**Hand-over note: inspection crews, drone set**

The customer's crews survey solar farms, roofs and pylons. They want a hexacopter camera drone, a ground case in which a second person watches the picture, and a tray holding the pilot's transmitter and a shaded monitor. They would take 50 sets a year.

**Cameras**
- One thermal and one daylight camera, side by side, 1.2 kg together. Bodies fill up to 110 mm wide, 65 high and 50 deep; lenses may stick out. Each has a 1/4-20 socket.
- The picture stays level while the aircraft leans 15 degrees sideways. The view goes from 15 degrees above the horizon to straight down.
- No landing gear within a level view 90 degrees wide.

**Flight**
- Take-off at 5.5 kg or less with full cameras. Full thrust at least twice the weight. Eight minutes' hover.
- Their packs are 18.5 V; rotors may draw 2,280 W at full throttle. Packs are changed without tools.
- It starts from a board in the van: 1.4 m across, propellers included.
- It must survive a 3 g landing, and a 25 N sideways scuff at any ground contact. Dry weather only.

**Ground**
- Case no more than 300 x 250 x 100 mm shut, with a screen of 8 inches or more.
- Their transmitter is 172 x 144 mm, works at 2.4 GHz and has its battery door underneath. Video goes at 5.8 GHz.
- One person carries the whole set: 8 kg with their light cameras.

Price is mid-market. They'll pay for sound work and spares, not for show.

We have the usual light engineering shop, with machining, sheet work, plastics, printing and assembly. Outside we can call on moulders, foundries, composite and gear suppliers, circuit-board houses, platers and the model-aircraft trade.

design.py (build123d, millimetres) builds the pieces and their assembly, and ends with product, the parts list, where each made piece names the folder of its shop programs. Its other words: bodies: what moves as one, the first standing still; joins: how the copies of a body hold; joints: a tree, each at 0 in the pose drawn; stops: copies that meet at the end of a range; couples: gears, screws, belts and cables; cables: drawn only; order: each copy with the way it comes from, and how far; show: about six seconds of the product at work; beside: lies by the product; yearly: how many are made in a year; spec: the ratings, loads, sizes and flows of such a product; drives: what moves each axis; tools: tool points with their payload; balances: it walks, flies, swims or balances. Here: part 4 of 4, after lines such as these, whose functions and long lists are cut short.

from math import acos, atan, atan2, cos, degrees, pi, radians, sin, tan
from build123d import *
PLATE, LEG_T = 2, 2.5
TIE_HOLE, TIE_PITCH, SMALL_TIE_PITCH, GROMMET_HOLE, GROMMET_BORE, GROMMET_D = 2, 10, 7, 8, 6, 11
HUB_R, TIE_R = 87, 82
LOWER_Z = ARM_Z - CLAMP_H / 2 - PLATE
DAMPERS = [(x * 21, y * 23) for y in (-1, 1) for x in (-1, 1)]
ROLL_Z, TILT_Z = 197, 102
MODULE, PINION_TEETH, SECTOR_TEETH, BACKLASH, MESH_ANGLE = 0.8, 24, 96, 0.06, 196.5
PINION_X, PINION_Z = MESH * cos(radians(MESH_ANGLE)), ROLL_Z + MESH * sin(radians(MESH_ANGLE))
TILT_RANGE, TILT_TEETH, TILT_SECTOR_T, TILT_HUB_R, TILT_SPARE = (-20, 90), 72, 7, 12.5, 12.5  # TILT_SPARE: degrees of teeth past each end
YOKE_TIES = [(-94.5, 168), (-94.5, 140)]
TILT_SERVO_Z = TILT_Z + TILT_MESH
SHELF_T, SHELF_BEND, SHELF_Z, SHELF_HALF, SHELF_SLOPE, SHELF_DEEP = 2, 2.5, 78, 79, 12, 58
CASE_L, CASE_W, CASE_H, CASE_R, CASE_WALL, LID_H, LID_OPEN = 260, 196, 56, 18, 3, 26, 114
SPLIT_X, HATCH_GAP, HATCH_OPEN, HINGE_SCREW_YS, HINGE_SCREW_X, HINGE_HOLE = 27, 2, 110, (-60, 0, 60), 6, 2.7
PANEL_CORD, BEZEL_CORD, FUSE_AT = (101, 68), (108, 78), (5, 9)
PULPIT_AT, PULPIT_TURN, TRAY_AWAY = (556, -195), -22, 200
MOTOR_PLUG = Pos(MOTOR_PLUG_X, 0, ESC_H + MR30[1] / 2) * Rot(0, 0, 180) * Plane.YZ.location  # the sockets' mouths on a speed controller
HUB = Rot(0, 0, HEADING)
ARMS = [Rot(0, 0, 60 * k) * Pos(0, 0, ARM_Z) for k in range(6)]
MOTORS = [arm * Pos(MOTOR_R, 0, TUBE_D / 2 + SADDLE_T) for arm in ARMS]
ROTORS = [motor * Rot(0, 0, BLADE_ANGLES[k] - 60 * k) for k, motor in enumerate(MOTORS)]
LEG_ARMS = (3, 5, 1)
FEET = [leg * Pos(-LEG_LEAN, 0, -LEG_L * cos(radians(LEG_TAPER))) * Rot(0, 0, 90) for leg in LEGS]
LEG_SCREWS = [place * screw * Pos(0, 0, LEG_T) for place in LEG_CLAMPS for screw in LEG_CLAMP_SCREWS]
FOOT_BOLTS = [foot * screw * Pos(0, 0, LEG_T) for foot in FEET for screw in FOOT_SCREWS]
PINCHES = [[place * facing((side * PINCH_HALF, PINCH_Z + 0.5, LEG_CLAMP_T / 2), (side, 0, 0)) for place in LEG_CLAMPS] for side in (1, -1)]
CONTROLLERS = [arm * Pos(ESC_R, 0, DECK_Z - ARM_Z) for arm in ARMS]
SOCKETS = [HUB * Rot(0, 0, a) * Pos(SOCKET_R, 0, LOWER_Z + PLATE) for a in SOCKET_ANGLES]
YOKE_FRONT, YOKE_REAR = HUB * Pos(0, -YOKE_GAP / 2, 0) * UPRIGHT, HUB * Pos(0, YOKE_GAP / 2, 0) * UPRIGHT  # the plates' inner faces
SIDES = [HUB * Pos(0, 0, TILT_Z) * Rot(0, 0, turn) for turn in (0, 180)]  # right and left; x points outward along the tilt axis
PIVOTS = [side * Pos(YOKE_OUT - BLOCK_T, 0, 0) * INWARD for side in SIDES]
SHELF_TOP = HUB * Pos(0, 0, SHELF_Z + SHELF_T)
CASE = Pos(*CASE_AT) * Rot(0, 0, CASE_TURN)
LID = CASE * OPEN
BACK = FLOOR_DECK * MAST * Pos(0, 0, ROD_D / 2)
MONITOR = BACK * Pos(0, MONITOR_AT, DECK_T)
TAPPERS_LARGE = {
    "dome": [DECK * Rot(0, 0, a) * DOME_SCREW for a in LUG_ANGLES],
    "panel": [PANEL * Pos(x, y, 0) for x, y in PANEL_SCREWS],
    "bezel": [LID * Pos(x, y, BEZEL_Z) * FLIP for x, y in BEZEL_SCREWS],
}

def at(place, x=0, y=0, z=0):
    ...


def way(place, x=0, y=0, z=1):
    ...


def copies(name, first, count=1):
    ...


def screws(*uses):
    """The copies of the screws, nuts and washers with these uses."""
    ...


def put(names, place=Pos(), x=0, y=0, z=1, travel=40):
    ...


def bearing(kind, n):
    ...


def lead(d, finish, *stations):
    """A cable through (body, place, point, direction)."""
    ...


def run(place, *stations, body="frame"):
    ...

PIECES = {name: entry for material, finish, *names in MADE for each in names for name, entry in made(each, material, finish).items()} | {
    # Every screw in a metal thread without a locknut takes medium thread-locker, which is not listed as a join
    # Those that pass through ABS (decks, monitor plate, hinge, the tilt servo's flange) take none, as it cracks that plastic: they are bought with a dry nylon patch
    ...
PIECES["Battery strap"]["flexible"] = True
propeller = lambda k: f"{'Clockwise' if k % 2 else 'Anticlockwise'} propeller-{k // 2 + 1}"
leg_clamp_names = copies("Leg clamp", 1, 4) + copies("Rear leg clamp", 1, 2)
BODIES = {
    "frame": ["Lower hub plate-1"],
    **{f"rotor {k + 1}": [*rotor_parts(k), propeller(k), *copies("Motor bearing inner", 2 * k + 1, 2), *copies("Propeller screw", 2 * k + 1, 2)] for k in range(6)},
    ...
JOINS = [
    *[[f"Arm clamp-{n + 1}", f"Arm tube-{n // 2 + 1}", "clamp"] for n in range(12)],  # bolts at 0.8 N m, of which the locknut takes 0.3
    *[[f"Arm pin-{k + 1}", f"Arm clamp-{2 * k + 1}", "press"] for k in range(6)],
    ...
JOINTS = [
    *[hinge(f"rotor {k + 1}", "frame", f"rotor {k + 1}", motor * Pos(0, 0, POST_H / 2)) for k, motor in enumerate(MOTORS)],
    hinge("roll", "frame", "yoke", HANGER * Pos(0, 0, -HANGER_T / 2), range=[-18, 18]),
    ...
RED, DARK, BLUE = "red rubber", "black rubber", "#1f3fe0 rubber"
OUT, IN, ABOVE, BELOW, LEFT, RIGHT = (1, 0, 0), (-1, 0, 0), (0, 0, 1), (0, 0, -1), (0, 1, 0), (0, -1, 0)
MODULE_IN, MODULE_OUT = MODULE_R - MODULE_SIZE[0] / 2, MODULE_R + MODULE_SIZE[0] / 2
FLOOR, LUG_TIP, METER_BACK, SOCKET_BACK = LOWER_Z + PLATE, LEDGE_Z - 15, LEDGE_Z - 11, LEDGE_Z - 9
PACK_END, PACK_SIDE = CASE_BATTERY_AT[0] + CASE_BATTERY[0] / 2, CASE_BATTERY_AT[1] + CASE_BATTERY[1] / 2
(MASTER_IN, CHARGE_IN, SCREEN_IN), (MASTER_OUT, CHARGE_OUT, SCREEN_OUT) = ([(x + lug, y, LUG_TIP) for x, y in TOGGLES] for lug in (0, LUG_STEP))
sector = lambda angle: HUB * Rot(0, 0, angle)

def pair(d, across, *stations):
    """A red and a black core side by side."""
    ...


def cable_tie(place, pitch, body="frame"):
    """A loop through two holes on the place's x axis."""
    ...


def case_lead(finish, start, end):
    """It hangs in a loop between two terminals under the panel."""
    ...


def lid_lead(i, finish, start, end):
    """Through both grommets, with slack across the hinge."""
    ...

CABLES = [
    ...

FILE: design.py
    # gimbal controller to the roll servo and the shelf's sensor, in the loop at the left, which hangs free from the hub's tie
    lead(3.4, DARK, *run(HUB, ((-MODULE_OUT, -1, FLOOR + 1.7), IN), ((-92, -1, FLOOR + 1.7), IN), ((-135, 2, 243), (-0.15, 0, -1))),
         *run(HUB, ((-115, 12, 203), (1, 0.35, -0.5)), ((-90, 28, 188), (1, 0.4, -0.4)), ((PINION_X - 30, 32, PINION_Z), OUT), body="yoke")),
    lead(2, DARK, *run(HUB, ((-MODULE_OUT, 1.8, FLOOR + 1), IN), ((-92, 1.8, FLOOR + 1), IN), ((-135, 4.8, 243), (-0.15, 0, -1))),
         *run(HUB, ((-116, 15, 202), (1, 0.1, -0.7)), ((YOKE_TIES[0][0], 14, YOKE_TIES[0][1] + 3), BELOW), ((YOKE_TIES[1][0], 14, YOKE_TIES[1][1] - 3), BELOW), body="yoke"),
         *run(HUB, ((-80, 36, 82), (1, 0.3, -0.6)), ((-42, 38, 77), OUT), ((0, 28.5, SHELF_Z - 2.5), (0.3, -1, 0)), body="shelf")),
    # gimbal controller, under the hub, to the tilt servo, in the loop at the right; it ends in a blue sleeve
    lead(2.6, DARK, *run(HUB, ((-MODULE_IN, 0, 283), OUT), ((-24, 0, 283), OUT), ((4, 0, LOWER_Z - 1.4), OUT), ((90, 0, LOWER_Z - 1.4), OUT), ((133, -28, 268), (0.6, -0.3, -0.7))),
         *run(HUB, ((140, -19, 226), (-0.2, 0.45, -1)), ((128, 5, 187), BELOW), body="yoke")),
    lead(4.6, BLUE, *run(HUB, ((128, 5, 187), BELOW), ((127, 5, TILT_SERVO_Z + 30), BELOW), body="yoke")),
    # overlay unit to the two cameras, hanging free behind the yoke
    *[lead(2.6, DARK, *run(HUB, ((MODULE_OUT, y, FLOOR + 1.3), OUT), ((88, y, FLOOR + 1.3), OUT), ((99, y + 7, 264), (-0.1, 0.5, -1)), ((82, y + 36, 224), (-0.3, 0.35, -1))),
           *run(HUB, *end, body="shelf"))
      for y, end in ((-1.35, [((74, 54, 115), (-0.6, 0, -1)), ((44, 27, 116), RIGHT)]),
                     (1.35, [((44, 54, 106), (-0.5, 0, -1)), ((10, 36, 86), (-1, -0.3, 0)), ((-9, 20, 89), (-0.3, -1, 0)), ((-10, 6, 90), RIGHT)]))],
    *[cable_tie(sector(a) * Pos(TIE_R, 0, LOWER_Z + PLATE / 2) * Rot(0, 0, 90), TIE_PITCH) for a in (0, 180)],
    *[cable_tie(YOKE_REAR * Pos(x, z, -PLATE / 2), SMALL_TIE_PITCH, "yoke") for x, z in YOKE_TIES],
    # case: battery to fuse, fuse to master and charging switches, and the returns of voltmeter and charging socket
    lead(2, RED, *run(CASE, ((-30, PACK_SIDE, 9), LEFT), ((FUSE_AT[0] - 15, 9, 9), OUT))),
    lead(2, RED, *run(CASE, ((FUSE_AT[0] + 15, 11, 9), OUT), ((70, 8, 9), (1, -0.1, 0)), (MASTER_IN, ABOVE))),
    lead(2, RED, *run(CASE, ((FUSE_AT[0] + 15, 7, 9), OUT), ((42, -14, 9), (0.3, -1, 0)), (CHARGE_IN, ABOVE))),
    lead(2, DARK, *run(CASE, ((-36, PACK_SIDE, 14), LEFT), ((-10, 24, 14), OUT), ((45, 25, 14), OUT), ((60, 25, METER_BACK), ABOVE))),
    lead(2, DARK, *run(CASE, ((PACK_END, -54, 14), OUT), ((42, -54, 14), OUT), ((57, -54, SOCKET_BACK), ABOVE))),
    case_lead(RED, CHARGE_OUT, (57, -50, SOCKET_BACK)), case_lead(RED, MASTER_OUT, (80, 32, METER_BACK)), case_lead(RED, MASTER_OUT, SCREEN_IN),
    # case to lid: the display's plus and minus, and the video socket's screened lead
    lid_lead(0, RED, [(SCREEN_OUT, BELOW), ((103, -16, 12), (0.3, 1, 0)), ((101, 50, 12), LEFT)], [((99, 64, 19), (-0.6, -0.8, 0)), ((50, 18, 15), IN)]),
    lid_lead(-1, DARK, [((-42, PACK_SIDE, 14), LEFT), ((0, 60, 14), OUT), ((84, 66, 14), OUT)], [((97, 68, 16), (-0.6, -0.8, 0)), ((50, 22, 15), IN)]),
    lid_lead(1, DARK, [((96, -51, SOCKET_BACK), BELOW), ((107, -32, 11), (0.3, 1, 0)), ((105, 50, 12), LEFT)], [((106, 66, 17), RIGHT), ((96, -25, 15), RIGHT)]),
    *pair(1.6, ABOVE, *run(LID, ((50, -15, 15), OUT), ((70, -12, 15), OUT), ((84, -25, 15), RIGHT), body="lid")),
    lead(1.8, DARK, *run(LID, ((50, -8, 15), OUT), ((73, -8, 15), OUT), ((90, -25, 15), RIGHT), body="lid")),
    lead(1.8, DARK, *run(LID, ((96, -55, 15), RIGHT), ((101, -66, 20.5), (0.4, -1, 0)), ((106, -77, 14), (0.3, -0.6, -1)), body="lid")),
    lead(1.6, DARK, *run(LID, ((40, 72, 9), ABOVE), ((40, 62, 16), RIGHT), ((40, 25, 15), RIGHT), body="lid")),
    # tray: battery to monitor, in a loop under it
    lead(2.4, DARK, *run(MONITOR, ((-24, -51, 8), (0.6, -1, 0)), ((15, -68, 4), OUT), ((62, -50, -10), (0.6, 1, -0.2)), ((50, -20, -12), (-0.8, 0.6, 0)), ((28, -15, -12), IN), body="pilot's tray")),
    lead(1.6, RED, *run(MONITOR, ((28, -51, 8), RIGHT), ((34, -62, 2), (0.6, 0, -1)), ((30, -50, -12), (-0.4, 1, 0)), ((24, -35, -12), LEFT), body="pilot's tray")),
]


def arm_steps(k):
    """Motor, plug, saddle and clamps on one tube."""
    n, arm, rotor = k + 1, ARMS[k], ROTORS[k]
    steps = [
        {"group": f"bell {n}", "steps": [{"put": [f"Motor bell-{n}"]}, put(f"Flux ring-{n}", z=-1), put(f"Magnet set-{n}", z=-1)]},
        # A tube through the empty lower seat backs the upper inner ring as the shaft goes in. The lower bearing is pushed on both rings, and the bell with the shaft's end on the anvil.
        {"group": f"motor {n}", "steps": [{"put": [f"Motor base-{n}"]}, put(bearing("Motor", 2 * k + 2)), put(f"Motor shaft-{n}"), put(bearing("Motor", 2 * k + 1), z=-1),
                                          put([f"Stator-{n}", f"Winding-{n}"]), put(f"@bell {n}"), put(f"Grub screw-{n}", rotor, 1, 0, 0, 20), put(f"Circlip-{n}", arm, -1, 0, 0, 25)]},
    ]
    own = [{"put": [f"Arm tube-{n}"]}, put(copies("Arm clamp", 2 * k + 1, 2), arm, -1, 0, 0, 60), put(f"Arm pin-{n}")]
    if k in LEG_ARMS:  # the leg clamps slide on while the tube is bare
        i = 2 * LEG_ARMS.index(k)
        own += [put(leg_clamp_names[i:i + 2], arm, 1, 0, 0, 130), put(copies("Pinch screw", i + 1, 2), PINCHES[0][i]), put(screws("pinch nuts")[i:i + 2], PINCHES[1][i])]
    own += [put(f"Lead grommet-{n}", arm, 0, -1, 0, 15), put(f"End plug-{n}", arm, 1, 0, 0), put(f"Motor saddle-{n}"), put(f"@motor {n}"), put(copies("Motor screw", 2 * k + 1, 2), z=-1)]
    return steps + [{"group": f"arm {n}", "steps": own}]


def leg_steps(i):
    for side in (0, 1):
        out = FOOT_BOLTS[2 * i + side]
        ours = [name for name, place in zip(screws("leg")[8 * i:8 * i + 8], LEG_SCREWS[8 * i:]) if Vector(way(place)).dot(Vector(way(out))) > 0]
        yield put(f"Leg plate-{2 * i + side + 1}", out)
        yield put(ours, out)
        if not side:
            yield put(f"Foot spacer-{i + 1}", out, z=-1)
        yield put(screws("foot")[2 * i + side], out)


FORWARD, AFT = dict(place=HUB, y=-1, z=0), dict(place=HUB, y=1, z=0)
ORDER = [
    {"put": ["Lower hub plate-1"]},
    put(copies("Tray post", 1, 4), z=-1), put(screws("post top")),
    put(["Overlay unit-1", "Gimbal controller-1", "Radio receiver-1", "Video transmitter-1", *copies("Battery socket", 1, 2), *copies("Antenna holder", 1, 2)]),
    put(copies("Antenna", 1, 2) + screws("socket"), z=-1),
    # each arm is set down on its pin and screwed fast before the next
    *[step for k in range(6) for step in (*arm_steps(k), put(f"@arm {k + 1}", travel=60), put(screws("clamp bottom")[2 * k:2 * k + 2], z=-1))],
    {"group": "top deck", "steps": [{"put": ["Upper hub plate-1"]}, put(copies("Clinch nut", 1, 12), z=-1), put(copies("Board spacer", 1, 4) + copies("Dome lug", 1, 3)),
                                    put(screws("stack bottom", "lug"), z=-1)]},
    put("@top deck"), put(screws("clamp top")), put(copies("Clamp bolt", 1, 12), z=-1, travel=50), put(screws("clamp nuts")),
    *[step for i in range(3) for step in leg_steps(i)],
    put(copies("Speed controller", 1, 6)), put(screws("controller")), *[put(f"Motor plug-{k + 1}", place * MOTOR_PLUG, travel=12) for k, place in enumerate(CONTROLLERS)],
    put("Power board-1"), put(copies("Feed plug", 1, 6), travel=15), put(copies("Rubber mount", 1, 4)), put("Flight board-1"), put(copies("Standoff", 1, 4)),
    put("Satellite receiver-1"), put(screws("stack top")),
    # the axle goes in while a tube from the front still reaches the rear inner ring; the front bearing follows, pushed on both rings
    {"group": "hanger", "steps": [{"put": ["Roll hanger-1"]}, put(bearing("Gimbal", 2), **FORWARD), put("Roll axle-1", **AFT), put("Bearing spacer-1", **FORWARD), put(bearing("Gimbal", 1), **FORWARD),
                                  put("Roll sector-1", **FORWARD), put(screws("sector"), **FORWARD), put("Roll sleeve-1", **FORWARD), put("Wave spring-1", **FORWARD)]},
    {"group": "shelf", "steps": [{"put": ["Camera shelf-1"]}, put("Tilt axle-1", SIDES[0], 1, 0, 0), put("Tilt axle-2", SIDES[1], 1, 0, 0), put("Tilt sector-1", SIDES[0], 1, 0, 0),
                                 put([screws("tilt axle")[0], *screws("ear")], PIVOTS[0]), put(screws("tilt axle")[1], PIVOTS[1])]},
    {"group": "tilt drive", "steps": [{"put": ["Servo block-1"]}, put(bearing("Gimbal", 4), PIVOTS[0]), put("Stop pin-1", PIVOTS[0]), put(["Tilt servo-1", "Tilt servo output-1"], SIDES[0], 1, 0, 0),
                                      put(screws("tilt servo washers"), SIDES[0], 1, 0, 0), put(screws("tilt servo"), SIDES[0], 1, 0, 0), put("Tilt pinion-1", PIVOTS[0]),
                                      put("Tilt pinion screw-1", PIVOTS[0])]},
    {"group": "pivot", "steps": [{"put": ["Pivot block-1"]}, put(bearing("Gimbal", 5), PIVOTS[1])]},
    {"group": "bridge", "steps": [{"put": ["Pinion bridge-1"]}, put(copies("Bridge dowel", 1, 2), **AFT), put(bearing("Gimbal", 3), **FORWARD)]},
    {"group": "front plate", "steps": [{"put": ["Front yoke plate-1"]}, put("@bridge", **FORWARD), put(screws("bridge"), **AFT), put("Roll pinion-1", **AFT), put("@hanger", **AFT),
                                       put(screws("axle washers")[0], **FORWARD), put(screws("roll axle")[0], **FORWARD),
                                       put(copies("Yoke spacer", 1, 2), **AFT), put(screws("yoke front")[:2], **FORWARD)]},
    {"group": "cushion", "steps": [{"put": ["Damping plate-1"]}, put(copies("Damper", 1, len(DAMPERS))), put(copies("Damper post", 1, len(DAMPERS)), z=-1)]},
    {"group": "gimbal", "steps": [{"put": ["@shelf"]}, put("@tilt drive", SIDES[0], 1, 0, 0), put("@pivot", SIDES[1], 1, 0, 0),
                                  put("@front plate", **FORWARD, travel=70), put(screws("yoke front")[2:], **FORWARD),
                                  put("Rear yoke plate-1", **AFT, travel=70), put(screws("axle washers")[1], **AFT), put([*screws("yoke rear"), screws("roll axle")[1]], **AFT),
                                  # the roll servo finds its place on the pinion, which already runs in its bearing, and is screwed down last
                                  put(["Roll servo-1", "Roll servo output-1"], **AFT), put("Pinion screw-1", **FORWARD), put(screws("roll servo washers"), **AFT),
                                  put(copies("Roll servo screw", 1, 4), **AFT),
                                  *[{"put": [nut], "path": [[8 * v for v in way(HUB, 0, -1, 0)], [0, 0, -30]]} for nut in screws("servo nuts")],
                                  put("@cushion"), put(screws("hanger")), put("Battery tray-1"), put(screws("damper")), put("Battery pad-1")]},
    put("@gimbal", z=-1, travel=60), put(screws("post bottom"), z=-1, travel=200),
    put("Gimbal sensor-1", z=-1), put("Day camera-1", **FORWARD, travel=60), put(["Thermal camera-1", "Lens mount-1", "Thermal lens-1"], **FORWARD, travel=70),
    put(copies("Camera screw", 1, 2), z=-1),
    *[step for n in (1, 2) for step in ({"group": f"pack {n}", "steps": [{"put": [f"Battery-{n}"]}, put(f"Flight fuse-{n}", **AFT)]}, put(f"@pack {n}", **AFT, travel=160))],
    {"put": copies("Battery strap", 1, 2), "in_place": "tied"},
    put("Dome-1", travel=90), *[put(name, place) for name, place in zip(screws("dome"), TAPPERS_LARGE["dome"])],
    put([propeller(k) for k in range(6)]), put(copies("Propeller washer", 1, 6)), put(copies("Propeller screw", 1, 12)),
    *[put(f"Battery plug-{n + 1}", place, 1, 0, 0, 20) for n, place in enumerate(SOCKETS)],  # last, so that no hand works on a live rotor
    put(["Case base-1", "Case lid-1", "Lid seal-1"], travel=20), put(["Case battery-1", "Case fuse-1"], travel=70),
    {"group": "bezel", "steps": [{"put": ["Lid bezel-1"]}, put(["Display-1", "Key strip-1", "Panel grommet-2"], LID),
                                 put("Video receiver-1", LID), put("Antenna socket-1", LID), put("Antenna socket nut-1", LID, z=-1)]},
    put("@bezel", LID, z=-1), put(screws("bezel", "bezel side"), LID, z=-1),
    {"group": "panel", "steps": [{"put": ["Switch panel-1"]}, put(["Voltmeter-1", "Panel grommet-1", "Panel socket-1", "Video socket-1"]),
                                 put(copies("Toggle switch", 1, 3) + copies("Panel socket nut", 1, 2), z=-1),
                                 put(copies("Switch nut", 1, 3)), put(["Panel leaf-1", "Hatch leaf-1"]), put("Battery hatch-1", z=-1), put(copies("Hinge screw", 1, 6)),
                                 put(copies("Hinge nut", 1, 6), z=-1), put(["Latch housing-1", "Latch knob-1"]), put("Latch nut-1", z=-1), put("Latch cam-1", z=-1),
                                 put(screws("cam washer"), z=-1), put(screws("cam"), z=-1)]},
    put("@panel"), put(screws("panel")),
    {"group": "pilot's tray", "steps": [
        {"put": ["Lower deck-1"]}, put(copies("Deck foot", 1, 4), z=-1), put(copies("Dome nut", 1, 4) + copies("Deck spacer", 1, 5)), put(screws("lower deck")[:5], z=-1),
        put("Upper deck-1"), put(screws("upper deck")), put(copies("Monitor post", 1, 2) + copies("Monitor stay", 1, 2)), put(screws("lower deck")[5:], z=-1),
        put(["Transmitter-1", "Transmitter face-1", "Transmitter window-1", "Power slider-1", "Strap eye-1", *copies("Key field", 1, 2), *copies("Stick", 1, 2)], travel=60),
        put("Monitor plate-1", BACK), put(screws("back"), BACK), put(["Monitor-1", *copies("Monitor antenna", 1, 2)], BACK), put(screws("monitor"), BACK, z=-1), put("Monitor battery-1", BACK, z=-1)]},
    put("@pilot's tray", travel=20),
]


def spin(turns, **gimbal):
    return {f"rotor {k + 1}": (-1) ** k * 360 * turns for k in range(6)} | gimbal


product = {
    "name": "Camera drone",
    "yearly": 50,
    "pieces": PIECES,
    "bodies": BODIES,
    "joins": JOINS,
    "joints": JOINTS,
    "stops": [{"joint": "lid", "at": at_angle, "between": ["Case lid-1", "Case base-1"]} for at_angle in (0, LID_OPEN)] + [
        {"joint": "hatch", "at": 0, "between": ["Battery hatch-1", "Case base-1"]}, {"joint": "hatch", "at": HATCH_OPEN, "between": ["Hatch leaf-1", "Panel leaf-1"]}],
    "couples": [{"follows": "roll pinion", "drive": "roll", "ratio": SECTOR_TEETH / PINION_TEETH, "between": ["Roll pinion-1", "Roll sector-1"]},
                {"follows": "tilt pinion", "drive": "tilt", "ratio": -TILT_TEETH / PINION_TEETH, "between": ["Tilt pinion-1", "Tilt sector-1"]}],
    # A rotor gives 20 N at 6,300 rpm and 20.5 A. At stall the roll servo gives 0.6 N m through 4 to 1, the tilt servo 0.7 N m through 3 to 1, less an eighth for the gears.
    "drives": [*[{"joint": f"rotor {k}", "by": [f"Stator-{k}", f"Magnet set-{k}"], "rated": 0.3, "peak": 0.42, "speed": 37800} for k in range(1, 7)],
               *[{"joint": axis.lower(), "by": [f"{axis} servo-1", f"{axis} servo output-1"], "rated": 0.7, "peak": peak, "speed": 90} for axis, peak in (("Roll", 2.1), ("Tilt", 1.8))]],
    # A payload up to 128 wide and 75 high clears the roll sector at every angle
    "tools": [{"on": "Camera shelf-1", "at": at(HUB, 0, 0, TILT_Z), "payload_kg": 1.2}],
    "balances": True,
    "beside": ["Case base-1", "Lower deck-1"],
    "cables": CABLES,
    "order": ORDER,
    "show": [{"move": {"tray": TRAY_AWAY}, "seconds": 0.6}, {"move": spin(2), "seconds": 0.8}, {"move": spin(7, tilt=90), "seconds": 1.5, "steady": True}, {"move": spin(11, tilt=40, roll=18), "seconds": 1.2, "steady": True},
             {"move": spin(16, tilt=-20, roll=-18), "seconds": 1.5, "steady": True}, {"move": spin(18, tilt=0, roll=0), "seconds": 1}],
    # The mass is an estimate: 3.8 kg of aircraft, 1.6 kg of case and 1.7 kg of tray.
    # The loads are the rear foot and a front foot in a landing at 3 g, a foot's side scuff, one rotor's full thrust, and the gimbal's payload.
    "spec": {"grams": 7100, "volts": 18.5, "watts": 2280,
             "loads": [{"on": "Foot spacer-3", "newtons": 50, "way": [0, 0, 1], "at": at(FEET[2])}, {"on": "Foot spacer-1", "newtons": 50, "way": [0, 0, 1], "at": at(FEET[0])},
                       {"on": "Foot spacer-2", "newtons": 25, "way": way(FEET[1], 1, 0, 0), "at": at(FEET[1])},
                       {"on": "Motor base-1", "newtons": 20, "way": [0, 0, 1], "at": at(MOTORS[0])}, {"on": "Camera shelf-1", "newtons": 12, "way": [0, 0, -1], "at": at(SHELF_TOP)}]},
}
